**Hand-over after the visit: palletizing for packing lines**

The customer builds packing lines for small and mid-size food plants, where people still stack cartons by hand. He wants a column palletizing robot cell: a fenced cell with a robot on a column, plus conveyors for cartons, empty pallets and full pallets. He would take 30 a year.

**Goods**
- Sealed, flat-topped cartons, 340 x 170 x 165 mm, 6 kg, 300 an hour over two shifts.
- They arrive 600 mm high along the left side, parallel to the pallets' way out.
- The robot must be rated for 100 kg at the gripper. Sister lines will stack flat cases of 600 x 400 mm, with their own infeed. Grippers must swap on an ISO 9409-1-100-6-M8 flange.

**Pallets**
- 1100 x 1100 x 150 mm, three stringers. Empties come from the right, along the stringers, and two must be able to wait.
- Full ones leave at the front, along their bottom boards, at 500 mm roller height. A lift truck fetches them.
- Up to 1.6 m high with the pallet, and 1,500 kg. Layers must be able to alternate in direction.

**Site**
- Bay of 7.5 x 5 m for everything, door open included; 3.8 m clear height.
- No module over 1,000 kg to bring in.
- 400 V three-phase at 16 A, air at 6 bar.
- 10 to 35 °C, card dust. The carton conveyor is wiped down daily.

**Safety**
- ISO 10218-2, with distances to ISO 13855. The cell must not restart with someone inside.

**Service and price**
- Plant fitters look after it with ordinary tools and catalogue spares.
- Factory cost should stay under €60,000.

Our shop cuts, folds, welds, machines and paints. Foundries, moulders, extruders, gear cutters, and drive, pneumatics and controls suppliers are all within reach.

The designer's answer:

**What the robot has to reach and carry**

Six by three cartons make a layer of 18. Eight layers fit under 1.6 m. A carton is picked with its top at 765 mm. Crossing a full-height stack on 500 mm rollers, its top is at 2,265 mm. The gripper therefore needs at least 1,500 mm of lift; I give it 1,900.

The hard case for the structure is 100 kg plus a head of about 30 kg at full reach. The hard case for the rollers is 1,500 kg.

**Why the column travels**

A bought articulated arm for 130 kg would be the dearest single item and could eat half the €60,000. It loses on price.

A gantry with a rigid vertical ram loses on height. 2,265 mm, a 150 mm gripper and 1,500 mm of ram make 3,915 mm, and we have 3,800.

A fixed column with a swinging arm fits. But 0.1° of play at 1,440 mm is 2.5 mm at the carton, and the head must turn back during every swing.

So the column runs on a floor track (1,610 mm), a carriage climbs it (1,900 mm), and a slide runs under a horizontal arm (1,000 mm). A wrist turns ±90°. The column stands behind the pallet, which leaves the front and right sides free.

**Track and travel drive**

Two size 35 rails stand 415 mm apart on welded box tubes. Welding bends the frame, so it is stress-relieved first, and then the rail seats and their 5 mm shoulders are milled.

The moving mass is about 780 kg loaded, so 2 m/s² takes 1,560 N for half a second. A 1.5 kW servo gives 4.8 N m x 10 / 31.5 mm, about 1,450 N after losses, and three times that at peak. Its pinion runs in a module 3 rack at 0.99 m/s. The drive shifts on its own plate to set the backlash.

**Lifting without a big motor**

Carriage, arm, head and load come to about 240 kg, or 2,350 N. A 2 kW servo through 20:1 on a 50.9 mm pulley radius gives about 2,300 N continuously, so it could not even raise the load steadily within its rating.

Six steel plates hang on the other side of the belts: 124 kg, or nearly 130 with clamps and guide block. The motor then sees 110 kg x 9.81 + 370 kg x 2 m/s² = 1,820 N. The plates are laser-cut; 30 cells a year don't pay for a cast weight.

A 40 x 20 ball screw would need 2,400 rpm for 0.8 m/s. Over 2.2 m its critical speed is near 1,000 rpm. Two 50 mm steel-cord belts do the job.

**Mast and arm at full reach**

The head hangs 1,440 mm from the rail seats. The moment is 130 x 9.81 x 1.44 + 70 x 9.81 x 0.87 = 2,430 N m. The belts pull up 289 mm behind the seats, which adds 2,350 x 0.289 = 680 N m on the guides. With guide blocks 450 mm apart, each of the four sees 3.5 kN at rest, against a rating of 38.7 kN.

The mast is welded from 8 mm plate, with a 6 mm web behind the cable chain. Cable slots open its sides near the foot. There the back plate, 164 x 8 mm, can take the couple alone: 2,430 N m / 0.25 m = 9.7 kN, or 7 MPa. The rail bars are ground after welding, straightening and stress relief.

The arm is two 80 x 160 slotted aluminium profiles, sawn to length. Their slots take rails, brackets and cable-chain anchor without welding or machining, which serves the price. Sixteen M10 screws hold them to the carriage plate, and the top row sees about 2.4 kN each.

The reach belt runs between the beams. Its 0.75 kW servo gives about 590 N, and 130 kg at 2 m/s² needs 260 N.

**Turning and gripping**

A loaded head has about 5.3 kg m² of inertia. A quarter turn in one second needs 6.3 rad/s², or 33 N m. A 0.4 kW servo through 10:1 and a 5:1 spur stage gives 55 N m. The wheel hangs on a crossed roller bearing, and air and signals pass through its hollow middle.

Side clamps need room for fingers, but six cartons across a 1,100 mm pallet leave at most 16 mm between them. So the head grips by suction, with 24 cups of 150 N in two zones. The middle eight cover 155 x 315 mm and lie on one carton. At 2 m/s² sideways, friction 0.5 and a factor of 2, they carry 43 kg; all 24 carry 130 kg. Non-return valves hold the load if the air fails.

**Three conveyors and a corner**

*Pallets.* Empties come in across their bottom boards, whose gaps would catch on rollers. Two chains under the outer stringers carry them instead. They leave along the boards, so there rollers work. Between the rollers, a chain table on four air cylinders rises 25 mm to take the pallet over, then sets it down. It only ever lifts empties.

*Rollers.* At least seven carry a full pallet, 2,100 N each. The 20 mm axle sees 1,050 N at up to 97 mm from its support: 130 MPa, against about 225 MPa at yield. At 5 % rolling resistance the drive needs 1,500 x 9.81 x 0.05 x 0.035 = 26 N m, and the gearmotor gives 47. The same gearmotor drives all four conveyor motions, so one spare covers them.

*Cartons.* A side-flexing slat chain takes them over at 600 mm and carries them round the corner. Its lane closes from 200 to 173 mm, which squares each carton before the pick. The frame is stainless because it is wiped daily.

*Wear strips.* Warm polyethylene strips buckle between their screws. At 250 mm pitch and 10 mm thickness the pallet strips stay flat to about 26 K above fitting temperature.

**Keeping people out, and getting them out**

The fence is polycarbonate in sawn profile, 2.5 m high in two rows of panels. The exit stays open for the truck behind a light curtain. Stopping takes 0.23 s with response, so ISO 13855 asks for 2,000 x 0.23 = 460 mm.

A plain door switch won't do. Walking in asks for 1,600 x 0.23 + 850 = 1,218 mm, and the head comes within 270 mm of the door. So the door locks until the brakes have fallen. The lock holds 1,300 N, but its post alone would yield at about 1,000 N, so a brace of 30 x 8 mm props it from the floor outside. At the brace's knee, 400 mm up, 1,300 N x 0.55 m = 715 N m is left. Beside its screw holes there the post starts to yield at about 670 N m, but it folds only at about 850 N m. The brace carries about 4 kN and would buckle at about 8 kN. Three radars watch for people while the cell stands. The only reset is outside, by the door, with door and exit in view.

**Cables**

Three cable chains serve travel, lift and reach. The lift chain's loop rises out of the column's top and sets the cell's height: 3,417 mm.

**Building and servicing it**

Cutting, bending, sawing, welding and machining make our pieces, apart from one small circuit board; nothing needs a mould. The track is anchored first, then come sled, drive and mast. The arm is built on a bench and bolted on. The carton conveyor arrives as one module, the roller and chain conveyors are built up on their anchored legs, and the fence goes up last.

Hatches behind the travel and lift servos open with screws. A bar through the counterweight into the mast parks it while the belts are off.

**Check against the brief**

- **300 cartons an hour over two shifts:** to be tested. The farthest top-layer place takes about 10.7 s with lift and travel never overlapped, or 336 an hour. A pallet's 144 cartons take 28.8 min to arrive, so only about 3 min are left for the truck, the reset and the next pallet.
- **100 kg:** missed in a safety stop, otherwise to be tested. Drives, guides and arm screws hold it on estimated masses, and so do the cups at 2 m/s². But the reach drive's peak of 1,770 N stops 130 kg at 13.6 m/s², and 100 x (9.81 + 13.6 / 0.5) = 3,700 N is more than the cups' 3,600 N. Lift and reach must brake more gently, over travel's 0.18 s, and the grip left when all three stop at once has to be worked out. The arm's sag is to be measured.
- **600 x 400 cases:** met; the cup field is 365 x 505 mm.
- **Tool flange:** met, with six M8 on a 100 mm circle, a 63 mm pilot and an 8 mm pin.
- **1.6 m stack:** met, with 195 mm under the carried carton.
- **1,500 kg:** to be tested. Rollers, axles and drive hold it. As the pallet passes the middle legs, up to 750 kg of it comes on each, plus the conveyor's own weight. That is too close for feet rated for 800 kg, so they are rated for 1,500 kg, and the legs' threaded inserts are steel instead of nylon.
- **Alternating layers:** met, but with 5 mm gaps the crossed layer sits 24 mm off centre, because reach ends at the front.
- **Two waiting pallets:** met; with the gap between them they take 2,330 mm of the 2,700 mm chains.
- **Bay and height:** height met, 3.42 m. The cell takes 6.6 x 4.4 m with the door open, but the bay isn't shown to hold everything: the control cabinet stands apart and isn't laid out yet. It has to fit, with its doors open, in the 0.9 m of the bay's length that is left.
- **Modules under 1,000 kg:** met; the robot is put together on site, and its heaviest part, the track, is estimated at 300 kg.
- **Supply:** met, 6.2 kW of about 11 kVA, with air at 6 bar.
- **10 to 35 °C:** met for strips fitted at 20 °C, which warm by 15 K of their 26 K.
- **Card dust and wiping:** to be tested. The guides have wipers and the ejectors filters.
- **ISO 13855:** met through the exit curtain (549 mm) on the calculated stopping time, which is to be measured; a turning 600 x 400 case takes 10 mm off. Not shown at the pallet infeed (488 mm, or 478 mm with such a case): if stopping takes over 0.239 s, travel must be slowed there. Met over the exit curtain's top too: at 1,810 mm the standard would ask for 1,600 x 0.23 + 550 = 918 mm to a raised head, so the beams run up to 2,410 mm, where 1,600 x 0.23 + 100 = 468 mm counts as 500. Above them the opening stays free, so that the truck can lift a full stack. Missed beside the pallet infeed's curtain: its field is 840 mm wide in a 1,210 mm opening, so an arm can pass unseen over either chain, and the field must be wider. Its lower bar can't grow past the 961 mm between the strands, so bars that look across from the sides, and a gap for them in the pallet guides, have to be worked out. Missed too at the carton opening, where the turning head can come within 307 mm. A tunnel that brings the curtain at least 163 mm further out, or a proven speed limit, has to be worked out before handover.
- **ISO 10218-2, fence height:** met. A raised head passes 270 mm from the fence on the left and within 540 mm of it at the front and right, and the column passes 270 mm from it at the back. Over a fence of 1,900 mm, ISO 13857 would ask for up to 800 mm, so the second row of panels takes it to 2,505 mm, where 100 mm is enough. The standard's risk assessment and the performance level of each safety function are still to be worked out.
- **No restart with someone inside:** missed; the mended cell is to be tested on site. Conveyors can hide a person lying flat from the radars, so the look from the reset and a padlock in the door's tongue must cover that. Neither is sure for someone who came in by the exit, so radars must be added until a person lying in each hidden place is seen.
- **Service:** drives, guides, belts, chains, the rack and both pinions are catalogue parts, cut, drilled and bored by their makers; tool access is to be tried on the first cell. The wrist wheel is also the hub in the bearing, which no catalogue gear can be, so a finished spare comes with each cell.
- **€60,000:** not costed; every piece has to be priced before release. The travelling column, sawn arm and plate counterweight serve it.

There are two more weak spots, and both stay open. A finished pallet stands in the exit curtain, so the robot waits until it is fetched and the cell is reset. Either the exit must grow by about 0.5 m, so that the pallet clears the beams, or the buyer must confirm that truck and reset fit into the 3 min; his answer isn't in yet. The lift has two belts but no separate catch: a spring-applied clamp on a lift rail must hold the loaded arm, 2,350 N plus a margin, whenever the cell stands. Its place between the guide blocks, its air line and a safe valve for it have to be worked out.

The model that follows doesn't have five changes yet: the wider field at the pallet infeed, the tunnel or speed limit at the carton opening, the added radars, the gentler safety stop and the lift's clamp. Each of them holds up its release.

design.py (build123d, millimetres) builds the pieces and their assembly, and ends with product, the parts list, where each made piece names the folder of its shop programs. Its other words: bodies: what moves as one, the first standing still; joins: how the copies of a body hold; joints: a tree, each at 0 in the pose drawn; stops: copies that meet at the end of a range; couples: gears, screws, belts and cables; cables: drawn only; order: each copy with the way it comes from, and how far; show: about six seconds of the product at work; stands: false if it is held, hung or bolted down; mounted: what a wall, door or bench holds; slings: cloth or cord fast to two bodies; carries: the load of its use; yearly: how many are made in a year; spec: the ratings, loads, sizes and flows of such a product; drives: what moves each axis; tools: tool points with their payload. Part 1 of 8:

FILE: design.py
"""Column palletizing robot cell: a four-axis Cartesian robot, three conveyors and the fence."""

import math
from contextlib import contextmanager
from itertools import product as combinations_of

from build123d import *


UP, DOWN, RIGHT, LEFT, BACK, FRONT = (Vector(v) for v in ((0, 0, 1), (0, 0, -1), (1, 0, 0), (-1, 0, 0), (0, 1, 0), (0, -1, 0)))


def both(size, middle=0):
    return middle - size, middle + size


def row(count, pitch, middle=0):
    return [middle + (k - (count - 1) / 2) * pitch for k in range(count)]


def grid(xs, ys, zs):
    return [Vector(p) for p in combinations_of(*(v if isinstance(v, (list, tuple)) else [v] for v in (xs, ys, zs)))]


def circle(d, count, z, start=0):
    return [Vector(d / 2, 0, z).rotate(Axis.Z, start + k * 360 / count) for k in range(count)]


# ---- Standards
THREAD = {3: 0.5, 4: 0.7, 5: 0.8, 6: 1, 8: 1.25, 10: 1.5, 12: 1.75, 16: 2}  # ISO 261 coarse pitches
CLEAR = {3: 3.4, 4: 4.5, 5: 5.5, 6: 6.6, 8: 9, 10: 11, 12: 13.5, 16: 17.5}  # ISO 273 medium
KEYS = {14: (5, 3, 2.3), 20: (6, 3.5, 2.8), 25: (8, 4, 3.3), 30: (8, 4, 3.3)}  # DIN 6885 by shaft: width, depth in the shaft, in the hub
KEY_L, LONG_KEY_L, KEY_H = 32, 45, 7
RIVET_NUTS, RIVET_HEAD = {5: (7, 10), 6: (9, 12)}, 1  # countersunk blind rivet nuts by thread: hole, length as set; depth of the head
WELD_NUTS = {8: (14, 6.5), 10: (17, 8)}  # DIN 929: across flats, height
SHIMS = {5: (6, 12), 8: (10, 16)}  # DIN 988 by the screw that they lie round: bore, outside
G14_D, G14_PITCH = 13.16, 1.337  # ISO 228 G1/4
SWITCH_M, SWITCH_PITCH, SWITCH_L = 12, 1, 60  # IEC 60947-5-2 barrel
RAIL_35 = dict(w=34, h=29, waist=25, pitch=80, m=8, head=14, sink=12, top=55, gap=7.5, block_w=70, block_l=112, steel_l=80, along=50, across=50, deep=12)
RAIL_30 = dict(w=28, h=26, waist=20.5, pitch=80, m=8, head=14, sink=12, top=45, gap=6, block_w=60, block_l=97, steel_l=70, along=40, across=40, deep=12)
RAIL_20 = dict(w=20, h=17.5, waist=14.6, pitch=60, m=5, head=9.5, sink=8.5, top=30, gap=4.6, block_w=44, block_l=77, steel_l=50, along=36, across=32, deep=7)
BELT_PITCH, BELT_BACK, BELT_LAND, BELT_TOOTH = 8, 1.55, 0.7, 3  # HTD 8M: back and land from the pitch line
CLAMP_T = 15
LINK, LINK_ROLLER, LINK_H, LINK_IN, LINK_OUT, TOOTH_W = 15.875, 10.16, 14.7, 9.65, 16.6, 9.1  # ISO 606 10B-1
UCFL205 = dict(length=130, width=68, bolts=99, hole=12, flange=14, hub=27, high=36, bore=25, rim=35)  # both in the E pattern, for M10 bolts
UCFL206 = dict(length=148, width=80, bolts=117, hole=12, flange=13, hub=31, high=40, bore=30, rim=42)
SLOT_GRID, SLOT_W, SLOT_LIP, SLOT_DEEP, SLOT_CORE = 40, 8.2, 4.5, 12.2, 8.5  # profile series 40, slot 8
WASHERS = {8: (8.4, 16, 1.6), 10: (10.5, 20, 2)}  # ISO 7089: bore, outside, thickness
CLINCH_HOLE = 6.4  # for a self-clinching nut M5
WASHER_T, FACE_STOCK, SKIM, DATUM_H = 3, 2, 0.5, 5  # a profile rail on steel is pushed against a machined shoulder of this height
EARTH_END = Vector(19, 0, 2.8)  # the mouth of a cable lug M6

# ---- Floor track; y runs from the seat of the lift rails
COLUMN_X, COLUMN_Y = 90, 790
TRAVEL = (-1000, 610)
TRACK_X, TRACK_L = COLUMN_X + sum(TRAVEL) / 2, 2580
TRACK_YS = (10, 425)
TRACK_MID = sum(TRACK_YS) / 2
SLEEPER_W, SLEEPER_L, SLEEPER_T, SLEEPER_XS = 120, 620, 20, row(5, 600)
ANCHOR_X, ANCHOR_Y, TRACK_EARTH = 28, 285, (50, 70)
BEAM_W, BEAM_H, BEAM_WALL, RACK_BEAM_W = 80, 100, 6, 50
PAD_W, PAD_T, TRACK_END_T = 50, 20, 8
BEAM_TOP = SLEEPER_T + BEAM_H
PAD_TOP = BEAM_TOP + PAD_T
TRAVEL_RAIL_L, PAD_L = 2280, 2290
RACK_MODULE, RACK_TEETH, RACK_SIZE, PINION_TEETH, BACKLASH = 3, 192, 30, 21, 0.15
RACK_L = RACK_TEETH * math.pi * RACK_MODULE
RACK_BAR_W, RACK_BAR_H, RACK_SCREW_XS, RACK_SCREW_Y = 20, 40, row(15, 125), -16
DRIVE_Y = 340  # the travel drive, the lift shaft and its idlers
RACK_Y = DRIVE_Y - RACK_MODULE * PINION_TEETH / 2
RACK_BAR_Y = RACK_Y + RACK_SCREW_Y
STOP_L, STOP_H, STOP_T, STOP_CREST, STOP_TOE, BUMPER_Z = 120, 115, 25, 35, 32, 85
# A pair of buffers takes its axis at full speed with the rated load and the motor's rotor. Rails and cable chains run on for their squeeze.
BUMPER_D, BUMPER_L, BUFFER_D, BUFFER_L = 63, 80, 50, 50
# At peak torque the loaded axes stop in 87, 33 and 66 mm. The limit switches trip this far before the buffers, and a drive that passes one faster than its ramp allows is braked.
BRAKING = dict(travel=95, lift=45, reach=75)
BED_L, BED_W, BED_H, BED_FOOT, BED_T, BED_X = 940, 160, 43, 26, 3, 805
BED_SCREW_Y = BED_W / 2 + 16
PLUG_BOX = (80, 170, 90)

# ---- Cable chains: width, height, bend radius, link pitch, fixed run, moving run
TRAVEL_CHAIN = dict(w=157, h=50, r=125, pitch=65, fixed=830, moving=715)
LIFT_CHAIN = dict(w=85, h=38, r=138, pitch=54, fixed=492, moving=640)  # a whole link stays straight at each end with the buffers squeezed
REACH_CHAIN = dict(w=85, h=38, r=141, pitch=54, fixed=1110, moving=310)
CHAIN_WALL, CHAIN_SCREWS = 1.5, (16, 40)
TRAVEL_CHAIN_Y = 158
TRAVEL_CHAIN_Z = SLEEPER_T + BED_H + TRAVEL_CHAIN["h"] / 2 + TRAVEL_CHAIN["r"]
LEAD_Z = TRAVEL_CHAIN_Z + TRAVEL_CHAIN["r"]
LIFT_CHAIN_Z = 2700

# ---- Sled
SLED_HALF, SLED_YS, SLED_TOP, COVER_T = 280, (-40, 490), 395, 3
SLED_Z, SLED_T = PAD_TOP + RAIL_35["top"], 20 - 2 * SKIM
DECK_Z = SLED_Z + SLED_T
SLED_EDGES = (SLED_YS[0] + COVER_T, SLED_YS[1] - COVER_T)
TRAVEL_BLOCK_X, SLED_EARTH = 215, (240, 130)
TRAVEL_SWITCH_X = round(RACK_L / 2) - (TRAVEL[1] - TRAVEL[0]) / 2 + BRAKING["travel"]
MESH_PLATE, MESH_NOTCH, MESH_SCREWS, MESH_PLAY = (166, 130, 10), (66, 38), (both(73), both(52)), 1  # the travel drive shifts on it to set the backlash
STOP_X = (TRAVEL[1] - TRAVEL[0]) / 2 + SLED_HALF + BUMPER_L
COVER_SCREW_XS, COVER_STEP_Y, COVER_BAYS = (60, 150), 275, ((180, 375), (158, 430))  # the opening for belts and motor: half widths, and how far back each runs
SHELF_L, SHELF_T = 60, 6
HUB_AT, HUB_SIZE, HUB_SCREWS = (-232, 140), (40, 150, 30), 136

# ---- Mast
MAST_HALF, MAST_DEEP, MAST_T, MAST_TOP = 90, 265, 8, 3048
MAST_IN = MAST_HALF - MAST_T
FOOT_HALF, FOOT_YS, FOOT_T = 180, (-30, 270), 25 - SKIM
MAST_Z = DECK_Z + FOOT_T
MAST_H = MAST_TOP - MAST_Z
FOOT_BOLT_XS, FOOT_BOLT_YS, PIN_X, PIN_Y, PIN_D, PIN_L = (-155, -120, 120, 155), (-3, 120, 225), 140, 70, 8, 40
GUSSET_L, GUSSET_H, GUSSET_YS = 80, 145, (32, 255)
WEB_Y, WEB_T, WEB_TOP = 195, 6, 2985
# The mast is longer than the milling table, so it is straightened after welding, and its rail seats, datum strips and foot are ground in one holding
RAIL_BAR_W, RAIL_BAR_T = 40, 20 - SKIM
LIFT_RAIL_X, LIFT_RAIL_L = 68, 2560
LIFT_RAIL_Z = MAST_TOP - LIFT_RAIL_L / 2
DATUM_STRIP, DATUM_ZS = (6, 4, 40), row(11, 3 * RAIL_30["pitch"], LIFT_RAIL_Z)  # the left rail lies against them, and the carriage aligns the right one
CHEEK_Y, CHEEK_Z, CROWN_T = 425, 2925, 8
LEAD_SLOTS, LEAD_SLOT_H, LEAD_SLOT_R, PLUG_HOLE = ((130, 100), (222, 40)), 40, 6, 40  # the cable ways at the foot by middle and length; the way to each motor
STOP_BLOCK, LIFT_BUFFER_Y, LIFT_STOP_X, STRIKER = (60, 50, 20), 240, 124, (40, 58, 10)
SWITCH_GAP, SWITCH_RANGE = 2, 4  # from a switch to the flag that passes it; how far it sees

# ---- Lift
LIFT = (-780, 1120)
LIFT_TEETH, LIFT_BELT_W, LIFT_BELT_X = 40, 50, 124
LIFT_R = LIFT_TEETH * BELT_PITCH / (2 * math.pi)
IDLER_Z, LIFT_SPAN = 298, 335 * BELT_PITCH
SHAFT_Z = IDLER_Z + LIFT_SPAN
PULLEY_RIM = 2  # a pulley stands this far past its belt on each side
LIFT_SHOULDER, LIFT_SHAFT_END = both(LIFT_BELT_W / 2 + PULLEY_RIM, LIFT_BELT_X)
LIFT_SHAFT_D, LIFT_SEAT_D = 30, 25
FORK_GAP, FORK_W, FORK_H, FORK_T, AXLE_D, AXLE_L, AXLE_FLAT, TENSION_X, TAKE_UP = 60, 60, 110, 10, 20, 116, 7, 48, 10
FORK_SCREW = 18
LIFT_CLAMP = dict(length=120, width=76, along=80, across=62, d=CLEAR[8])
LUG_Z, LUG_T = IDLER_Z + 170 * BELT_PITCH, 15
LUG_Y = DRIVE_Y - LIFT_R - BELT_BACK
WEIGHT_W, WEIGHT_H, WEIGHT_T, WEIGHT_Z = 390, 500, 20, IDLER_Z + 193 * BELT_PITCH
WEIGHT_NOTCH, WEIGHT_WEB, WEIGHT_BACK_W = 146, (-130, -20), 350  # the notches pass the two motors, the back plate the hood posts
CLAMP_GRIP = CLAMP_T + BELT_LAND + BELT_BACK
WEIGHT_Y, WEIGHT_GAP, BELT_PLATE_T = DRIVE_Y + LIFT_R + BELT_BACK - CLAMP_GRIP, 24, 6  # the belts run between a front and a rear pack of three plates
WEIGHT_FRONT, WEIGHT_BLOCK_Z = 3 * WEIGHT_T, sum(WEIGHT_WEB) / 2
WEIGHT_TIE_X, WEIGHT_TIE_Z, WEIGHT_ROD_Z, WEIGHT_ROD_L, WEIGHT_SLEEVE = 162, 120, 200, 150, (16, 2.5)
PARK_X, PARK_D = -52, 16  # a bar through the weight into the mast parks it while the belts are off
WEIGHT_RAIL_L, WEIGHT_RAIL_Z = 2080, WEIGHT_Z + WEIGHT_BLOCK_Z - sum(LIFT) / 2
WEIGHT_SPACER, WEIGHT_SPACER_T = (60, 70, 6), WEIGHT_Y - WEIGHT_FRONT - MAST_DEEP - RAIL_30["top"]  # its blank, and as faced to suit the belts
LIFT_STOP_ZS = (LUG_Z - LIFT_CLAMP["length"] / 2 + LIFT[0] - BUFFER_L, LUG_Z + LIFT_CLAMP["length"] / 2 + LIFT[1] + BUFFER_L)

# ---- Servo gearmotors: the mounting face at z = 0, the output below it
TRAVEL_DRIVE = dict(gear_d=115, gear_l=120, frame=130, motor_l=120, brake_l=36, socket=52, cap_d=70, cap_l=30, pilot=80, bolts=100, m=10, collar=35, shoulder=25, shaft=25, seat=40, ratio=10)
LIFT_DRIVE = dict(gear_d=115, gear_l=115, frame=130, motor_l=140, brake_l=36, socket=-52, cap_d=70, cap_l=30, wide=80, cube=120, top=70, ratio=20)
REACH_DRIVE = dict(gear_d=110, gear_l=85, frame=110, motor_l=110, brake_l=33, cap_d=110, cap_l=30, pilot=60, bolts=85, m=6, collar=28, shoulder=24, shaft=20, seat=34, ratio=10)
TURN_DRIVE = dict(gear_d=60, gear_l=70, frame=60, motor_l=110, cap_d=50, cap_l=24, pilot=40, bolts=52, m=5, collar=20, shoulder=26, shaft=14, seat=20, ratio=10)
LIFT_DRIVE_SCREWS, PLUG_L = (25, 45), 20
M23 = dict(thread=23, pitch=1, grip=10, d=27, length=70, mouth=-30)  # hybrid plug; its angled socket lies beside the encoder and looks at the mast

# ---- Column hood
HOOD_HALF, HOOD_YS, TRIM, TRIM_SLOT, TRIM_DEEP, PANEL_T = 205, (-10, 480), 25, 2, 6, 1.5
HOOD_TOP = MAST_TOP + (CROWN_T + TRIM) / 2
HOOD_H, HOOD_DEEP, HOOD_MID = HOOD_TOP - SLED_TOP, HOOD_YS[1] - HOOD_YS[0], sum(HOOD_YS) / 2
HOOD_IN, TRIM_X, TRIM_YS = HOOD_HALF - TRIM, HOOD_HALF - TRIM / 2, both((HOOD_DEEP - TRIM) / 2, HOOD_MID)
CROWN_YS = both(HOOD_DEEP / 2 - TRIM, HOOD_MID)
LIP, CORE_D = 2, 5  # glazing profiles: the lip outside the slot, the screw port for M6
PANEL_IN = LIP + (TRIM_SLOT + PANEL_T) / 2
SIDE_TRIM_SCREW, BACK_TRIM_SCREW, STUB_L, STUB_SCREW = 170, 100, 80, 22
CLEAT = (10, 30, 22)  # the hood is screwed to these and to the crown from outside
HATCH, HATCH_LAP, HATCH_ZS = (260, 400), 22, (660, 2690)  # openings in the back panel, at the two servos
COLLAR_W, COLLAR_T = 22, 6
COLLAR_SCREW_X, COLLAR_SCREW_YS, CAP_SCREW = 95, (45, 235), (150, 430)
HOME_SCREW_YS, HOME_Z = (62, 135), 1810
HOME_X, HOME_Y, HOME_W, HOME_T = 140, 190, 30, 5

# ---- Carriage and arm; the arm's origin is the middle of its top edge at the root
ARM_TOP, ARM_L, ARM_W, PROFILE_W, PROFILE_H = 1790, 1590, 320, 80, 160
CARRIAGE_T, CARRIAGE_HALF, CARRIAGE_R, LIFT_BLOCK_ZS, CARRIAGE_ZS = 30, 100, 12, (-410, 40), (-450, 138)
ARM_ROOT = -RAIL_30["top"] - CARRIAGE_T
PROFILE_X = (ARM_W - PROFILE_W) / 2
SLOT_IN, SLOT_OUT = both(SLOT_GRID / 2, PROFILE_X)
SLOT_ZS = row(4, SLOT_GRID, -PROFILE_H / 2)
WING_T, WING_ZS, WING_SCREW_ZS, WING_NECK_Y = 10, (-390, 90), (-362, -280, -200, 40, 78), 190
ARM_EARTH = (52, CARRIAGE_T / 2, CARRIAGE_ZS[1])
CHAIN_POST_W, CHAIN_POST_T, CHAIN_POST_ZS, CHAIN_POST_SCREWS = 76, 6, (40, 322), (both(20), (60, 115))
REACH = (-240, 760)
HEAD_Y = -1125  # from the arm's root
REACH_TEETH, REACH_BELT_W, REACH_BELT_Z, REACH_SPAN = 30, 30, -31, 170 * BELT_PITCH
REACH_R = REACH_TEETH * BELT_PITCH / (2 * math.pi)
TIP_IN = PROFILE_W - ARM_L
YOKE_L, YOKE_H, YOKE_DEEP, YOKE_T, YOKE_PIN, YOKE_SCREW_X = 140, 50, 70, 5, 50, 56
REACH_MOTOR_Y = TIP_IN + YOKE_PIN + REACH_SPAN
MOTOR_PLATE, MOTOR_PLATE_SCREW_Y, MOTOR_PLATE_NOTCH = (240, 170, 10), 70, (60, 25)
SMALL_ANGLE, SMALL_ANGLE_T, SMALL_ANGLE_HOLE = 30, 5, 20
DRAW_X, DRAW_Y, DRAW_LUG_L = 68, -22, 24  # two screws draw the motor plate toward the carriage and tension the belt
REACH_RAIL_L, REACH_RAIL_Y, SLOT_BAR = 1360, -820, (12, 6)
TIE_LEG, TIE_T, TIE_SCREW_Y, TIE_SCREW_XS = 60, 8, 25, row(4, 46)
REACH_SWITCH_IN, REACH_SWITCH_L = 18, 48  # from the beam, and the length of its bracket
CORNER_LEG, CORNER_T, CORNER_H, CORNER_SCREW = 50, 5, 76, 32
ANCHOR_ANGLE, ANCHOR_ANGLE_L = (40, 60, 5), 56
BOX_L, BOX_H, BOX_DEEP, BOX_LID, BOX_WALL, BOX_Y = 210, 150, 72, 13, 3, -107
BOX_SCREWS, LID_SCREWS = (both(88), (15, -25)), (both(96), both(66))
GLAND_X, GLAND_Z, TERMINAL_X = 75, 30, 34
BOARD, BOARD_SCREWS, BOARD_Z = (120, 70, 1.6), (both(55), both(30)), 11

# ---- Slide and wrist; the origin is on the head's axis, under the slide plate
SLIDE_HALF, SLIDE_YS, SLIDE_T, SLIDE_BLOCK_YS = 125, (-90, 190), 20, (-60, 150)
SLIDE_BUFFER_X, SLIDE_BUFFER_Z = 28, 12
SLIDE_Z = -PROFILE_H - RAIL_20["top"] - SLIDE_T
RING = dict(bore=55, od=120, wide=15, race=85, inner=65, outer=105, count=8, seat=5)  # crossed roller bearing
WRIST_MODULE, WHEEL_TEETH, WRIST_TEETH, WHEEL_W, WHEEL_HUB, WHEEL_RECESS = 2, 100, 20, 20, (78, 6), (80, 10)
TURN_MOTOR_Y, TURN_MOTOR_Z = WRIST_MODULE * (WHEEL_TEETH + WRIST_TEETH) / 2, 10
WHEEL_Z = RING["seat"] - RING["wide"] - WHEEL_HUB[1] - WHEEL_W
SPINDLE_FLANGE, SPINDLE_BOLTS, SPINDLE_D, SPINDLE_L = (160, 12), 142, 125, 54
TOOL_BOLTS, TOOL_PILOT, TOOL_PIN, TOOL_PIN_L = 100, 63, 8, 14  # ISO 9409-1-100-6-M8
SPIGOT_BORE, SPIGOT_RIM, SPIGOT_H = 50, (70, 3), 6
HOSE_TUBE_D, HOSE_TUBE_WALL, HOSE_TUBE_L = 36, 3, 256
TURN = (-90, 90)
TURN_STOP, TURN_STOP_R, TURN_STOP_M = 95, 78, 12  # the head of a screw in the wheel meets one of two in the slide
POST_T, POST_YS, POST_TOP, POST_FOOT, POST_SCREW = 5, (22, 158), 271, 76, (63, (50, 140))
POST_X = REACH_R + BELT_BACK
REACH_CLAMP_L, REACH_CLAMP_ZS, REACH_CLAMP_HEEL, REACH_CLAMP_SCREWS = 56, (-18, 78), 10, (row(3, 18), 43)  # from the belt's middle: its screws lie above the beams
REACH_CLAMP_Y = TIP_IN + YOKE_PIN + 49 * BELT_PITCH - HEAD_Y
REACH_CHAIN_END, REACH_CHAIN_Z = 115, 1 + REACH_CHAIN["w"] / 2
REACH_CHAIN_IN = REACH_CHAIN["r"] - REACH_CHAIN["h"] / 2
FILTER_D, FILTER_H, FILTER_PORT, FILTER_SCREW_X = 42, 135, 20, 30

# ---- Head; the origin is under the middle of the vacuum plate
HEAD_W, HEAD_L, SKIRT_T, SKIRT_ZS, RIM_W, RIM_T = 410, 570, 3, (-45, 54), 22, 3
PLATE_W, PLATE_L, PLATE_T, LID_T = HEAD_W - 2 * SKIRT_T, HEAD_L - 2 * SKIRT_T, 15, 5
GASKET_T, SHIM_T = 1.5, 1  # the lid squeezes the foam by a third, down to a shim ring at each screw
HEAD_DECK = PLATE_T + SHIM_T + LID_T
BRIDGE_TOP, BRIDGE_HALF, BRIDGE_FOOT, BRIDGE_L, BRIDGE_T, PLATE_BEND = 90, 85, 150, 180, 6, 8
HEAD_Z = WHEEL_Z - SPINDLE_L - BRIDGE_TOP
CUP_XS, CUP_YS, CUP_D, CUP_H = (-145, -40, 40, 145), (-215, *row(4, 80), 215), 75, 60  # the middle eight lie on one carton
DUCT_W, DUCT_DEEP = 16, 4
EJECTOR, EJECTOR_X, EJECTOR_Y, EJECTOR_SCREW = (104, 40, 34), 125, 180, 44
BRIDGE_SCREWS, RIM_SCREWS = (both(108), both(40)), (both(192), both(272))
LID_SCREW_SETS = ((both(62), (-240, -105, 0, 105, 240)), (both(170), row(3, 100)))
SKIRT_SCREW_XS, SKIRT_SCREW_YS, RIM_SPACER = both(120), (50, 220), (12, 3)
SKIRT_SEAM = 1.5  # between the skirt's halves

# ---- Pallet conveyors
PALLET, PALLET_H, PALLET_BOARD, STRINGER_W, PALLET_Y = 1100, 150, 20, 90, -236
STATION_X, WAITING_XS = 237, (1875, 3105)
CARTON = (170, 340, 165)
ROW_X, ROW_Y, ROW_PITCH = 70, 123, 175
ROLLER_TOP, CHAIN_TOP, TRANSFER_LIFT = 500, 515, 25
ROLLER_D, ROLLER_WALL, ROLLER_XS, ROLLER_PITCH, ROLLERS = 70, 3, (-568, 658), 9 * LINK, 20
ROLLER_Z = ROLLER_TOP - ROLLER_D / 2
ROLLER_YS = [(k - 14.5) * ROLLER_PITCH for k in range(ROLLERS)]
ROLLER_TEETH, ROLLER_CHAIN_XS, ROLLER_NECK = 14, (-612, -586), 48
EXIT_X, EXIT_HALF, EXIT_YS, SIDE_T, SIDE_Z, SIDE_FLANGE = 210, 668, (-2126, 760), 4, 345, 64
PLAIN_SIDE_H, DRIVE_SIDE_H, TOP_FLANGE = 160, 168, 36
GUARD_T, GUARD_W, GUARD_H, GUARD_SCREW_X, GUARD_SCREW_YS = 2, 96, 75, -22, row(6, 550, sum(EXIT_YS) / 2)
TRAY_L, TRAY_Z, TRAY_FLANGE, TRAY_TONGUE, TRAY_GAP = 1700, 65, 25, 12, 2  # it shuts the chains in from below, as far as an arm reaches from outside the fence
TRAY_SCREW_YS, TRAY_SCREW_Z, TRAY_HOLE_D = row(4, 500, EXIT_YS[0] + TRAY_L / 2), 50, 6
EXIT_LEG_X, EXIT_LEG_YS = 636, (-1986, -564, 704)
PALLET_STOP, PALLET_STOP_SCREW, PALLET_EYE_Z = (100, 60, 6), 30, 36
PALLET_STOP_Y = (PALLET - STRINGER_W) / 2
EXIT_RUN, EXIT_EYE_YS = 1400, [k * ROLLER_PITCH for k in (-7, -9, -13)]
EYE_BAR, EYE_BAR_SCREW_XS, EXIT_EYE_X = (220, 30, 6), (22, 46), 215  # they look up between the rollers at its lead board
LEG, LEG_WALL, LEG_Z, LEG_CAP, LEG_SCREW, LEG_TIE_ZS, LEG_TIE = 60, 3, 60, (64, 116, 8), (-14, 44), (180, 285), 50
FOOT_LUG, FOOT_LUG_W, FOOT_LUG_TURN = 60, 28, 110  # each levelling foot is anchored through a lug
BRACE_W, BRACE_T, BRACE_TOP, BRACE_KNEE, BRACE_OUT, BRACE_TOE, BRACE_SCREW_ZS = 70, 5, 330, 130, 85, 60, (250, 305)
SHAFT_D, STRAND_TEETH, STRAND_GAP, STRAND_T, SHAFT_SLOT = 25, 21, 45, 5, 28  # 28.6 stay free between the screw ends, for a joining link of 23.7
STRAND_R = LINK / 2 / math.sin(math.pi / STRAND_TEETH)
STRAND_OUT = STRAND_GAP / 2 + STRAND_T
STRAND_Z = CHAIN_TOP - LINK_H / 2 - STRAND_R
STRIP_W, STRIP_T = 30, 10
STRIP_PITCH = 250  # the screws stand this close or closer, so that a warm strip can't buckle between them
STRIP_TOP = STRAND_R - LINK_H / 2 - 0.05
STRAND_EDGE, STRAND_END, STRAND_CLEAR = 50, 70, 75
AXLE_SLOT, TUG_T, TUG_W, TUG_TRAVEL, TUG_L, TUG_CAP = 10.5, 3, 22, 30, 90, (4, 26, 13)  # two adjusters draw each end idler along its slots
FEED_X, FEED_SPAN, FEED_HALF, FEED_H = 1005, 170 * LINK, 508, 120
FEED_LEG_XS, FEED_LEG_Y, FEED_PAD = (415, 1275, 2407), 476, (116, 92, 8)
GUIDE_X, GUIDE_L, GUIDE_T, GUIDE_GAP, GUIDE_ZS, GUIDE_FLARE, GUIDE_SCREW_XS, GUIDE_SCREW_Z = 1460, 2300, 3, 20, (-80, 115), 30, row(5, 520), -20
GUIDE_SPACER, GUIDE_CORNER = (25, 8), 35
APRON_T, APRON_LEG, APRON_SCREW_X, APRON_SCREW_ZS = 3, 50, 32, (-95, -30)  # it closes the fence between the strands
TRANSFER_SPAN, TRANSFER_MID, TRANSFER_HALF, TRANSFER_DROP, TRANSFER_H, TRANSFER_KEEL = 52 * LINK, 40, 3 * ROLLER_PITCH, 150, 210, 310
TRANSFER_ENDS = both(TRANSFER_SPAN / 2, TRANSFER_MID)
TRANSFER_DRIVE_X = TRANSFER_ENDS[0] - 85  # beyond the idler, so that the chain wraps the drive sprocket by 129 degrees
TRANSFER_Z = STRAND_Z - TRANSFER_LIFT
BASE_BAR, BASE_X, BASE_Y, BASE_FEET, CROSS_BAR = (990, 60, 20), 66, 552, row(3, 445), (100, 15)
JACK_X, JACK_Y, JACK, JACK_SCREW, JACK_ROD, LIFT_BAR = 260, 300, (77, 80), 30, 10, (60, 15)  # the table rises on four guided air cylinders
JACK_L, JACK_GUIDE, JACK_YOKE = 162, 62, 44
VALVE, VALVE_SCREWS, VALVE_AT, TRANSFER_EARTH = (62, 35, 22), (both(22.75), 13), (0, 490), (30, 530)
VALVE_PORT_PITCH, JACK_PORT_ZS = 18, (8, 56)  # the lower port lifts and the upper one lowers
JACK_SWITCH, JACK_SWITCH_LUG, JACK_SWITCH_Z = (20, 8, 7), (15, 3), 20  # two on one cylinder see its piston down and up
EXIT_EARTH_X, FEED_EARTH, INFEED_EARTH = -220, (120, -90), (770, 20)
WORM = dict(feet=42, wide=84, screws=40, offset=50, motor_d=120, motor_l=190, collar=14)  # worm gearmotor size 50
WORM_OUT, WORM_MID = WORM["feet"] + WORM["wide"], WORM["feet"] + WORM["wide"] / 2
WORM_END = WORM_OUT + WORM["collar"]
HANGER, HANGER_LOW, HANGER_SCREWS = (130, 184, 15), -70, (both(45), (68, 95))
OUTRIGGER, BEARING_PLATE_TOP = (125, 100), 40  # it carries a bearing beyond the sprocket

# ---- Carton conveyor; the origin is the centre of its bend
BEND_AT, BEND_R, STRAIGHT, INFEED_TOP = (-1878, 654), 650, 1095, 600
SLAT_W, SLAT_T, SLAT_PITCH, DRUM_R, DRUM_W, DRUM_TEETH = 200, 10, 38.1, 98, 54, 15
KEEL_W, KEEL_H, TAB_W, TAB_T, TRACK_PLAY = 40, 12, 54, 3, 1  # the hinges under the slats run in a T-slot, and their tabs hold the chain down in the bend
DRUM_TOOTH = (16, 8, 8, 20)  # root, tip, height and width
DRUM_Z = INFEED_TOP - SLAT_T - DRUM_R
CHEEK_IN, CHEEK_T, CHEEK_R, CHEEK_LOW, BELLY_X = 103, 4, 105, -22, 740
CHEEK_OUT = CHEEK_IN + CHEEK_T
CHEEK_COVER, CHEEK_COVER_X, CHEEK_COVER_SCREWS = (190, 56, 2), 270, (both(80), both(16))
CLEAN_OUT = (130, 36)  # behind each cover
RUNG, RUNG_XS, RUNG_ANGLES, WEAR_T, WEAR_L, WEAR_SCREW = 20, (60, 470, 920), (8, 45, 82), 20, 985, 60
LOW_RUNG_XS, LOW_RUNG_ANGLES, RETURN_SHOE = (200, 640), (12, 49, 86), (32, 10, 4)
CARTON_TAKE_UP = 20  # the bearings shift by over half a pitch; beyond that a link comes out
STAND, STAND_WALL, STAND_Z, STAND_X, STAND_ANGLE, STAND_TIE_Z, STAND_TOP = 30, 2, 100, 700, 20, 240, (40, 254, 6)
STAND_Y = CHEEK_IN + CHEEK_T / 2
BRACKET_XS, BRACKET_ANGLES, BRACKET_Z, BRACKET_SCREW, BRACKET_OUT = (545, 988), (16, 74), 48, 19, 85
RAIL_D, RAIL_HALF, RAIL_UP = 10, 105, 100
LANE, TAPER_X, TAPER_ANGLE, TAPER_R = CARTON[0] + 3, 510, 2, 200  # after the bend the rails close in and square the carton
RAIL_IN = RAIL_HALF - (LANE + RAIL_D) / 2
PICK_X = 998  # a carton's middle as it waits for the head
NOSE_X = PICK_X + CARTON[1] / 2
EYE_X, EYE_Z, EYE_T = NOSE_X - 26, 128, 5
CARTON_STOP_L, CARTON_STOP_Y, CARTON_STOP_ZS = 60, -30, (58, 110, 145)  # its foot on the cheek, its lower and its upper edge
INFEED_CARTON_XS = (858, 340)

# ---- Fence
FENCE_AT, POST_PITCH, POST, POST_WALL, FENCE_H, POST_CAP = (-1545, -1550), 1035, 30, 3, 2520, 6
FRAME_ZS, FRAME_SLOT, FRAME_DEEP, PANE_T, PANE_PLAY = (150, 1885), 4.4, 10, 4, 1.5  # the panes have room to grow in their slots
FRAME_H, FRAME_MID = FRAME_ZS[1] - FRAME_ZS[0], sum(FRAME_ZS) / 2
FRAME_SCREW = 620
UPPER_ZS, UPPER_SCREW = (1895, 2505), 200  # a second row of panels, so that nobody reaches over to the raised head or the column
UPPER_MID = sum(UPPER_ZS) / 2
SHOE_ARM, SHOE_H, SHOE_T, SHOE_ANCHOR, SHOE_SCREW_Z = 80, 90, BRACE_T, 62, 60
CARTON_GATE, PALLET_GATE = (115, (460, 778)), ((325, 885), (320, 680))  # openings in the panes: from the panel's middle, and their heights; under 180 stay free above the chains
LINTEL, LINTEL_LAP, LINTEL_SCREW_XS = (20, 30, 2), 24, (-945, *row(5, 280, -280), *row(3, 295, 655))  # the long pane is wider than the table, so it is joined on a bar over its opening
FILLER_LAP = 30
CURTAIN, CURTAIN_Z, CURTAIN_END = (14, 20, 2320), 1290, 20  # its beams run from 170 to 2410, and those that the roller conveyor hides are blanked
CURTAIN_SCREW = CURTAIN[2] / 2 - CURTAIN_END
CARTON_CURTAIN_L, PALLET_CURTAIN_L = 260, 920
BUTTON_BOX, BUTTON_Z, BUTTON_SCREW = (68, 54), 1200, 42

# ---- Service door, reset and presence sensing
DOOR_GAP, DOOR_ZS, DOOR_SWING = 6, (FRAME_ZS[0], 1846), (0, 180)  # the front panel of the left side opens outward
DOOR_H, DOOR_MID = DOOR_ZS[1] - DOOR_ZS[0], sum(DOOR_ZS) / 2
HINGE, HINGE_T, HINGE_PIN, HINGE_SCREW, HINGE_ZS = 60, 8, 8, (POST + DOOR_GAP) / 2, both(700, DOOR_MID)
HANDLE_SPAN, HANDLE_H, HANDLE_W, HANDLE_Z = 120, 50, 16, 1050
LOCK, LOCK_SLOT, LOCK_SCREWS, LOCK_SEAT = (40, 190, 42), 16, (both(15), (-159, -29)), 25  # heights count from its slot
LOCK_Z, LOCK_MID = 950, sum(LOCK_SCREWS[1]) / 2
LOCK_PLATE, LOCK_PLATE_SCREW, LOCK_SETTING = (80, 146, 6), 45, 6  # the lock is set to the tongue once the door hangs
TONGUE, TONGUE_SCREW, TONGUE_PLAY = (16, 34), 10, 2.5
POST_BRACE_T, POST_BRACE_ZS, POST_BRACE_OUT, POST_BRACE_TOE, POST_BRACE_SCREW_ZS = 8, (400, 500), 400, 60, (430, 475)  # it props the lock's post from outside
POST_BRACE_ANCHOR_X = POST_BRACE_OUT + POST_BRACE_TOE - 22
STILE_LUG_T, STILE_THREAD = 3, 12  # the feet of tongue and radars; their threads in the stiles open into the screw port
RESET_BOX_W, RESET_PITCH = 40, 30
RADAR, RADAR_ARM, RADAR_SWIVEL, RADAR_SCREW = (100, 90, 35), 60, (20, 60), 20

# ---- Materials and finishes
S235, S355, DC01, C45, INOX = "mild steel S235", "structural steel S355", "steel DC01", "steel C45", "stainless steel 304"
AL_PLATE, AL_SHEET, AL_PROFILE = "aluminium 6061-T6", "aluminium 5052-H32", "aluminium 6063-T6"
WEAR_PE = "HDPE"
RED, BLUE, MAST_GREY, TRACK_GREY, LIGHT_GREY = "#c80a0a paint", "#1212c4 paint", "#9398ad paint", "#85878a paint", "#c9cbce paint"
MOTOR_GREY, ANODISED, ZINC, BLACKED, BLACK = "#8f8f8d paint", "aluminium", "zinc steel", "blackened steel", "black plastic"
LEG_GREY, POST_GREY, STAINLESS = "#b9babb paint", "#8c8c8c paint", "stainless steel"

PIECES = {}


def piece_name(make):
    return make.__name__[len("make_"):].replace("_", " ").capitalize()


def made(material, finish):
    """Enters the piece in the parts list as made in the shop."""
    def enter(make):
        PIECES[piece_name(make)] = {"folder": make.__name__[len("make_"):], "material": material, "finish": finish}
        return make
    return enter


def bought(name, material, finish, grams, **more):
    """Enters the piece in the parts list as bought."""
    def enter(make):
        PIECES[piece_name(make)] = {"bought": name, "material": material, "finish": finish, "grams": grams, **more}
        return make
    return enter


def threads(mouths, way, m, depth, male=False, pitch=None):
    return [{"male": male, "d": m, "pitch": pitch or THREAD[m], "from": list(Vector(p)), "to": list(Vector(p) + way * depth)} for p in mouths]


# ======================================================================== Features

STANDING = (Align.CENTER, Align.CENTER, Align.MIN)
CUT = Mode.SUBTRACT


def at(point, z=UP, x=None):
    return Plane(Vector(point), x_dir=x, z_dir=z).location


def block(xs, ys, zs, mode=Mode.ADD):
    with Locations((min(xs), min(ys), min(zs))):
        Box(*(abs(b - a) for a, b in (xs, ys, zs)), align=Align.MIN, mode=mode)


def rounds(starts, way, d, length, mode=Mode.ADD):
    with Locations(*[at(p, way) for p in starts]):
        Cylinder(d / 2, length, align=STANDING, mode=mode)


def disc(d, z0, z1, mode=Mode.ADD):
    rounds([(0, 0, min(z0, z1))], UP, d, abs(z1 - z0), mode)


def drilled(mouths, way, d, depth):
    rounds(mouths, way, d, depth, CUT)


def faced(point, way, depth):
    """Takes depth off the whole face on which this point lies."""
    split(bisect_by=Plane(Vector(point) + way * depth, z_dir=way))


def shouldered(corner, way, across, depth):
    """Takes depth off a face, from a shoulder through corner out to its edge."""
    with Locations(at(corner, way, across)):
        Box(PAD_W, 2 * MAST_TOP, depth, align=(Align.MIN, Align.CENTER, Align.MIN), mode=CUT)


def reamed(mouths, way, d, depth):
    """H7; the drill goes a little further than the reamer."""
    rounds(mouths, way, d, depth, CUT)
    rounds(mouths, way, d - 0.2, depth + 0.5, CUT)
    with Locations(*[at(p + way * (depth + 0.5), way) for p in mouths]):
        Cone((d - 0.2) / 2, 0, 0.3 * (d - 0.2), align=STANDING, mode=CUT)


def bored(mouths, way, d, depth):
    """A flat-bottomed seat, or a wide hole right through."""
    rounds(mouths, way, d, depth, CUT)


def tapped(mouths, way, m, depth, blind=False, pitch=None):
    """A thread at its major diameter; a blind one has three pitches of core hole under it."""
    pitch = pitch or THREAD[m]
    rounds(mouths, way, m, depth, CUT)
    if blind:
        rounds(mouths, way, m - pitch, depth + 3 * pitch, CUT)


def countersunk(mouths, way, m, depth):
    """A clearance hole for an ISO 10642 head."""
    rim, hole = 1.12 * m, CLEAR[m] / 2
    rounds(mouths, way, CLEAR[m], depth, CUT)
    with Locations(*[at(p, way) for p in mouths]):
        Cone(rim, hole, rim - hole, align=STANDING, mode=CUT)


def nut_seats(mouths, way, m, depth):
    """Holes for countersunk blind rivet nuts."""
    hole = RIVET_NUTS[m][0] / 2
    rounds(mouths, way, 2 * hole, depth, CUT)
    with Locations(*[at(Vector(p) - way * 0.5, way) for p in mouths]):
        Cone(hole + RIVET_HEAD + 0.5, hole, RIVET_HEAD + 0.5, align=STANDING, mode=CUT)


def lead_in(mouth, way, d, size=0.5):
    with Locations(at(mouth, way)):
        Cone(d / 2 + size, d / 2, size, align=STANDING, mode=CUT)


def groove(start, end, way, width, depth):
    """A milled slot with round ends, from centre to centre."""
    start, end = Vector(start), Vector(end)
    with BuildSketch(Plane((start + end) / 2, x_dir=end - start, z_dir=way)) as slot:
        SlotCenterToCenter((end - start).length, width)
    extrude(slot.sketch, depth, mode=CUT)


def keyseat(d, z, length=KEY_L):
    """For a DIN 6885 A key, on the +x side of a shaft along z."""
    width, depth, _ = KEYS[d]
    groove(*grid(d / 2, 0, both((length - width) / 2, z)), LEFT, width, depth)


def keyway(d, z0, z1):
    """For a DIN 6885 key, on the +x side of a bore along z."""
    width, _, depth = KEYS[d]
    block((0, d / 2 + depth), both(width / 2), (z0, z1), CUT)


def outline(points, plane=Plane.XY, radius=0):
    with BuildSketch(plane) as shape:
        with BuildLine():
            Polyline(*points, close=True)
        make_face()
        if radius:
            fillet(shape.vertices(), radius)
    return shape.sketch


def mirrored(points):
    """The whole outline from its right half."""
    return [*points, *[(-x, y) for x, y in reversed(points)]]


def half_section(*points):
    """For a revolve about z: (diameter, z) round the section."""
    return outline([(d / 2, z) for d, z in points], Plane.XZ)


def box_section(w, h, wall, plane=Plane.XY):
    with BuildSketch(plane) as shape:
        RectangleRounded(w, h, 1.5 * wall)
        RectangleRounded(w - 2 * wall, h - 2 * wall, 0.5 * wall, mode=CUT)
    return shape.sketch


def folded(points, t, radius, plane=Plane.XZ):
    """The section of a bent sheet: points run along one face, and the metal lies to their left."""
    points = [Vector(p) for p in points]
    ways = [(b - a).normalized() for a, b in zip(points, points[1:])]
    lefts = [UP.cross(w) for w in ways]
    far = [p + (a + b) * (t / (1 + a.dot(b))) for p, a, b in zip(points, lefts[:1] + lefts, lefts + lefts[-1:])]
    with BuildSketch(plane) as shape:
        with BuildLine():
            Polyline(*points, *reversed(far), close=True)
        make_face()
        for near, other, a, b in zip(points[1:], far[1:], ways, ways[1:]):
            inner, outer = (other, near) if a.cross(b).Z > 0 else (near, other)
            fillet(shape.vertices().sort_by_distance(inner)[0], radius)
            fillet(shape.vertices().sort_by_distance(outer)[0], radius + t)
    return shape.sketch


def gear_teeth(module, teeth, z0, z1):
    """Cuts 20 degree involute teeth in a blank about z; a tooth points along +x."""
    pitch, pressure = module * teeth / 2, math.radians(20)
    base, root, tip = pitch * math.cos(pressure), pitch - 1.25 * module, pitch + 1.2 * module

    def flank(r, side):
        roll = math.acos(min(base / r, 1))
        half = (math.pi * module / 2 + BACKLASH) / (2 * pitch) - (math.tan(pressure) - pressure) + (math.tan(roll) - roll)
        return r * math.cos(half), side * r * math.sin(half)

    start = max(base, root)
    with BuildSketch() as gap:
        with BuildLine():
            for side in (-1, 1):
                ThreePointArc(flank(start, side), flank(pitch, side), flank(tip, side))
                if start > root:
                    Line(flank(root, side), flank(start, side))
            Line(flank(root, -1), flank(root, 1))
            Line(flank(tip, -1), flank(tip, 1))
        make_face()
    with BuildSketch(Plane.XY.offset(z0)) as gaps:
        with PolarLocations(0, teeth, start_angle=180 / teeth):
            add(gap.sketch)
    extrude(gaps.sketch, z1 - z0, mode=CUT)


def rack_teeth(module, teeth, z0, z1):
    """Cuts 20 degree teeth that point along +y; the pitch line is the x axis, and both ends lie in a gap."""
    half, slope = (math.pi * module / 2 + BACKLASH) / 2, math.tan(math.radians(20))
    gap = outline(mirrored([(half + y * slope, y) for y in (1.1 * module, -1.25 * module)]))
    with BuildSketch(Plane.XY.offset(z0)) as gaps:
        with GridLocations(math.pi * module, 1, teeth + 1, 1):
            add(gap)
    extrude(gaps.sketch, z1 - z0, mode=CUT)


def arm_section(plane=Plane.XY):
    """Profile 80 x 160 with twelve slots and eight screw ports."""
    faces = [(Location((0, 0), turn), half, count) for turn, half, count in ((0, PROFILE_H / 2, 2), (90, PROFILE_W / 2, 4), (180, PROFILE_H / 2, 2), (270, PROFILE_W / 2, 4))]
    slot = outline(mirrored([(SLOT_W / 2, 1), (SLOT_W / 2, -SLOT_LIP), (10, -SLOT_LIP), (10, -7), (5, -SLOT_DEEP)]))
    cell = outline(mirrored([(7, -4), (7, -8), (11.5, -13), (11.5, -41)]))
    with BuildSketch(plane) as shape:
        RectangleRounded(PROFILE_W, PROFILE_H, 3)
        with Locations(*[turn * Pos(x, half) for turn, half, count in faces for x in row(count, SLOT_GRID)]):
            add(slot, mode=CUT)
        with Locations(*[turn * Pos(x, half) for turn, half, count in faces for x in row(count - 1, SLOT_GRID)]):
            add(cell, mode=CUT)
        with GridLocations(1, SLOT_GRID, 1, 3):
            Rectangle(23, SLOT_GRID - 4, mode=CUT)
        with GridLocations(SLOT_GRID, SLOT_GRID, 2, 4):
            Circle(SLOT_CORE / 2, mode=CUT)
    return shape.sketch


def glazing_section(size, slot, deep):
    """Square profile with a screw port and a panel slot behind each of its two outer faces, +x and +y. Screws across it clamp through its solid web."""
    half = size / 2
    with BuildSketch() as shape:
        RectangleRounded(size, size, 1)
        Rectangle(size - 2 * LIP, size - 2 * LIP, mode=CUT)
        with Locations((0, -CORE_D)):
            Rectangle(size, CORE_D + half - 2 * LIP - slot, align=(Align.CENTER, Align.MIN))
        for place in (Pos(-half, half - LIP - slot / 2), Location((half - LIP - slot / 2, -half), 90)):
            with Locations(place * Pos(LIP, 0)):
                Rectangle(deep, slot + 2 * LIP, align=(Align.MIN, Align.CENTER))
            with Locations(place):
                Rectangle(2 * deep, slot, mode=CUT)
        Circle(CORE_D / 2, mode=CUT)
    return shape.sketch


# ======================================================================== Fasteners

# Every screw that has no lock nut goes in with medium thread locker.
CAP, BUTTON, SUNK, HEX, GRUB, NUT, LOCK_NUT = "Cap screw", "Button screw", "Countersunk screw", "Hexagon bolt", "Set screw", "Nut", "Lock nut"
THIN_NUT, STUD = "Thin nut", "Threaded rod"
STANDARD = {CAP: "ISO4762", BUTTON: "ISO7380", SUNK: "ISO10642", HEX: "ISO4017", GRUB: "ISO4026", NUT: "ISO4032", LOCK_NUT: "ISO7040", THIN_NUT: "ISO4035", STUD: "ROD"}
CAP_HEAD = {3: (5.5, 2.5), 4: (7, 3), 5: (8.5, 4), 6: (10, 5), 8: (13, 6), 10: (16, 8), 12: (18, 10), 16: (24, 14)}  # head, key
FLATS = {5: 8, 6: 10, 8: 13, 10: 16, 12: 18, 16: 24}
NUT_H = {5: 4.7, 6: 5.2, 8: 6.8, 10: 8.4}


def hexagon(flats, z0, z1, mode=Mode.ADD):
    with BuildSketch(Plane.XY.offset(z0)) as shape:
        RegularPolygon(flats / 2, 6, major_radius=False)
    extrude(shape.sketch, z1 - z0, mode=mode)


def make_screw(kind, m, length):
    head, key = CAP_HEAD[m]
    with BuildPart() as screw:
        disc(m, -length, 0)
        if kind == CAP:
            disc(head, 0, m)
            hexagon(key, 0.45 * m, m, CUT)
        elif kind == BUTTON:
            revolve(half_section((0, 0), (1.9 * m, 0), (1.72 * m, 0.22 * m), (0.8 * m, 0.55 * m), (0, 0.55 * m)), Axis.Z)
            hexagon(0.6 * m, 0.15 * m, m, CUT)
        elif kind == SUNK:
            revolve(half_section((0, 0), (2.24 * m, 0), (m, -0.62 * m), (0, -0.62 * m)), Axis.Z)
            hexagon(0.6 * m, -0.44 * m, 0, CUT)
        elif kind == HEX:
            hexagon(FLATS[m], 0, 0.63 * m)
        elif kind == GRUB:
            hexagon(m / 2, -0.5 * m, 0, CUT)
    return screw.part


def hexagon_nut(m, flats, h, collar=0):
    with BuildPart() as nut:
        hexagon(flats, 0, h)
        if collar:
            revolve(half_section((0, h), (0.94 * flats, h), (0.8 * flats, h + collar), (0, h + collar)), Axis.Z)
        disc(m, 0, h + collar, CUT)
    return nut.part

def make_nut(kind, m):
    return hexagon_nut(m, FLATS[m], m / 2 if kind == THIN_NUT else NUT_H[m], 0.3 * m if kind == LOCK_NUT else 0)


@bought("ISO4035 M12x1", "brass", "nickel", 8)
def make_sensor_nut():
    return hexagon_nut(SWITCH_M, FLATS[SWITCH_M], 6)


@bought("hexagon weld nut DIN 929 M8", "mild steel", "steel", 6, threads=threads([(0, 0, 0)], UP, 8, WELD_NUTS[8][1]))
def make_small_weld_nut():
    return hexagon_nut(8, *WELD_NUTS[8])


@bought("hexagon weld nut DIN 929 M10", "mild steel", "steel", 11, threads=threads([(0, 0, 0)], UP, 10, WELD_NUTS[10][1]))
def make_large_weld_nut():
    return hexagon_nut(10, *WELD_NUTS[10])


def rivet_thread(m):
    return threads([(0, 0, -RIVET_NUTS[m][1])], UP, m, m + 0.5)


def rivet_nut(m):
    d, length = RIVET_NUTS[m]  # as set, without the collar that folds up behind the sheet
    neck = m + 0.5 - length
    with BuildPart() as nut:
        revolve(half_section((m + 0.6, 0), (d + 2 * RIVET_HEAD, 0), (d, -RIVET_HEAD), (d, -length), (m, -length), (m, neck), (m + 0.6, neck)), Axis.Z)
    return nut.part


@bought("blind rivet nut M5, countersunk head, knurled, sheet 2-4, stainless", "stainless steel", STAINLESS, 1.5, threads=rivet_thread(5))
def make_small_rivet_nut():
    return rivet_nut(5)


@bought("blind rivet nut M6, countersunk head, knurled, sheet 2-4, stainless", "stainless steel", STAINLESS, 3.2, threads=rivet_thread(6))
def make_large_rivet_nut():
    return rivet_nut(6)


def washer(bore, d, t=WASHER_T):
    with BuildPart() as ring:
        disc(d, 0, t)
        disc(bore, 0, t, CUT)
    return ring.part


@bought("ISO7089 M8", "steel", ZINC, 1.8)
def make_small_washer():
    return washer(*WASHERS[8])


@bought("ISO7089 M10", "steel", ZINC, 3.6)
def make_large_washer():
    return washer(*WASHERS[10])


@bought("CLINCH M5", "steel", ZINC, 0.8)
def make_clinch_nut():
    with BuildPart() as nut:
        disc(8.7, 0, 2)
        disc(CLINCH_HOLE, -0.9, 0)
        disc(5, -0.9, 2, CUT)
    return nut.part


@bought("shim ring 6 x 12 x 1, steel, DIN 988", "steel", "steel", 0.7)
def make_small_shim_ring():
    return washer(*SHIMS[5], SHIM_T)


@bought("shim ring 10 x 16 x 1, steel, DIN 988", "steel", "steel", 1)
def make_large_shim_ring():
    return washer(*SHIMS[8], SHIM_T)


@bought("shaft end washer 34 x 9 x 3", "steel", ZINC, 20)
def make_end_washer():
    return washer(CLEAR[8], 34)


@bought("shaft end washer 22 x 5.5 x 3", "steel", ZINC, 8)
def make_small_end_washer():
    return washer(CLEAR[5], 22)


@bought("T-slot nut for profile, slot 8, M8, steel", "mild steel", ZINC, 12, threads=threads([(0, 0, 1.2)], DOWN, 8, 7.6))
def make_slot_nut():
    with BuildPart() as nut:
        extrude(outline(mirrored([(3.9, 1.2), (3.9, 0), (6.75, 0), (6.75, -4), (4.35, -6.4)]), Plane.YZ), 10, both=True)
        disc(8, -7, 2, CUT)
    return nut.part


def feather_key(length):
    with BuildPart() as key:
        with BuildSketch(Plane.YZ):
            SlotOverall(length, KEYS[SHAFT_D][0], rotation=90)
        extrude(amount=KEY_H)
    return key.part


@bought(f"round-ended feather key, 8 wide, 7 high, {KEY_L} long", C45, "steel", 13)
def make_key():
    return feather_key(KEY_L)


@bought(f"round-ended feather key, 8 wide, 7 high, {LONG_KEY_L} long", C45, "steel", 19)
def make_long_key():
    return feather_key(LONG_KEY_L)


@bought("slotted spring pin ISO 8752 8 x 40, heavy duty, 42.76 kN", "spring steel", BLACKED, 9)
def make_spring_pin():
    """As it sits in its drilled hole; free, it is 8.5 to 8.8 across."""
    with BuildPart() as pin:
        disc(PIN_D, -PIN_L, 0)
        chamfer(pin.edges().filter_by(GeomType.CIRCLE), 0.75)
        disc(PIN_D - 3, -PIN_L, 0, CUT)
        block(both(0.5), (-PIN_D, 0), (-PIN_L, 0), CUT)
    return pin.part


def wedge_anchor(m, grip):
    with BuildPart() as anchor:
        disc(m, 0, grip + 1.5 * m)
        disc(2 * m, grip, grip + 0.2 * m)
        hexagon(FLATS[m], grip, grip + m)
    return anchor.part


@bought("wedge anchor M16 with nut and washer", "steel", ZINC, 110)
def make_track_anchor():
    return wedge_anchor(16, SLEEPER_T)


@bought("wedge anchor M10 with nut and washer", "steel", ZINC, 24)
def make_floor_anchor():
    return wedge_anchor(10, BRACE_T)


# ======================================================================== Guides, bearings and buffers

def rail_section(size, play=0):
    w, n, h = size["w"] / 2 + play, size["waist"] / 2 + play, size["h"]
    return outline(mirrored([(w, -play), (w, 0.45 * h), (n, 0.58 * h), (n, 0.68 * h), (w, 0.8 * h), (w, 0.95 * h + play), (w - 0.05 * h, h + play)]), Plane.YZ)


def rail_holes(size, length, middle=0):
    return row(length // size["pitch"], size["pitch"], middle)


def block_holes(size, z):
    return grid(both(size["along"] / 2), both(size["across"] / 2), z)


def block_threads(size):
    return threads(block_holes(size, size["top"]), DOWN, size["m"], size["deep"])


def profile_rail(size, length):
    mouths = grid(rail_holes(size, length), 0, size["h"])
    with BuildPart() as rail:
        extrude(rail_section(size), length / 2, both=True)
        drilled(mouths, DOWN, size["m"] + 1, size["h"])
        bored(mouths, DOWN, size["head"], size["sink"])
    return rail.part


def guide_block(size):
    with BuildPart() as carriage:
        block(both(size["steel_l"] / 2), both(size["block_w"] / 2), (size["gap"], size["top"]))
        block(both(size["block_l"] / 2), both(size["block_w"] / 2 - 1), (size["gap"], size["top"] - 2))  # end caps with wipers
        extrude(rail_section(size, 0.05), size["block_l"], both=True, mode=CUT)
        tapped(block_holes(size, size["top"]), DOWN, size["m"], size["deep"])
    return carriage.part


TRAVEL_GUIDE = f"profile rail and carriage 35, standard, {TRAVEL_RAIL_L} long, 49.5 kN"
LIFT_GUIDE = f"profile rail and carriage 30, standard, {LIFT_RAIL_L} long, 38.7 kN"
REACH_GUIDE = f"profile rail and carriage 20, standard, {REACH_RAIL_L} long, 17.8 kN"
WEIGHT_GUIDE = f"profile rail and carriage 30, standard, {WEIGHT_RAIL_L} long, 38.7 kN"


@bought(TRAVEL_GUIDE, "bearing steel", "ground steel", 14500)
def make_travel_rail():
    return profile_rail(RAIL_35, TRAVEL_RAIL_L)


@bought(TRAVEL_GUIDE, "bearing steel", "ground steel", 1450, threads=block_threads(RAIL_35))
def make_travel_block():
    return guide_block(RAIL_35)


@bought(LIFT_GUIDE, "bearing steel", "ground steel", 11100)
def make_lift_rail():
    return profile_rail(RAIL_30, LIFT_RAIL_L)


@bought(LIFT_GUIDE, "bearing steel", "ground steel", 880, threads=block_threads(RAIL_30))
def make_lift_block():
    return guide_block(RAIL_30)


@bought(WEIGHT_GUIDE, "bearing steel", "ground steel", 9130)
def make_counterweight_rail():
    return profile_rail(RAIL_30, WEIGHT_RAIL_L)


@bought(WEIGHT_GUIDE, "bearing steel", "ground steel", 880, threads=block_threads(RAIL_30))
def make_counterweight_block():
    return guide_block(RAIL_30)


@bought(REACH_GUIDE, "bearing steel", "ground steel", 2920)
def make_reach_rail():
    return profile_rail(RAIL_20, REACH_RAIL_L)


@bought(REACH_GUIDE, "bearing steel", "ground steel", 300, threads=block_threads(RAIL_20))
def make_reach_block():
    return guide_block(RAIL_20)


def bearing_insert(size, play=0):
    """The section of a flange unit's inner ring, with its row of balls as a ridge."""
    bore, low = (0, 0) if play else (size["bore"], 2)
    rim, top = size["rim"] + 2 * play, size["high"]
    return half_section((bore, low), (rim, low), (rim, 11), (rim + 10, 16), (rim, 21), (rim, top), (bore, top))


def grub_at(size):
    return Vector(size["rim"] / 2, 0, size["high"] - 4.5)


def bearing_housing(size):
    ear = (size["length"] - size["bolts"]) / 2
    lean = math.asin((size["width"] / 2 - ear) / (size["bolts"] / 2))
    top = [(size["width"] / 2 * math.sin(lean), size["width"] / 2 * math.cos(lean)), (size["bolts"] / 2 + ear * math.sin(lean), ear * math.cos(lean))]
    with BuildPart() as housing:
        extrude(outline(mirrored([*top, *[(x, -y) for x, y in reversed(top)]])), size["flange"])
        rounds(grid(both(size["bolts"] / 2), 0, 0), UP, 2 * ear, size["flange"])
        disc(size["width"] - 1, 0, size["hub"])
        revolve(bearing_insert(size, 0.05), Axis.Z, mode=CUT)
        drilled(grid(both(size["bolts"] / 2), 0, 0), UP, size["hole"], size["flange"])
    return housing.part


def bearing_ring(size):
    with BuildPart() as ring:
        revolve(bearing_insert(size), Axis.Z)
        tapped([grub_at(size)], LEFT, 6, size["rim"] / 2)
    return ring.part


LIFT_BEARING, CONVEYOR_BEARING = "oval flanged ball bearing unit FL206E, shaft 30, for M10 bolts", "oval flanged ball bearing unit FL205E, shaft 25, for M10 bolts"


@bought(LIFT_BEARING, "cast iron", "dark grey paint", 780)
def make_lift_bearing_housing():
    return bearing_housing(UCFL206)
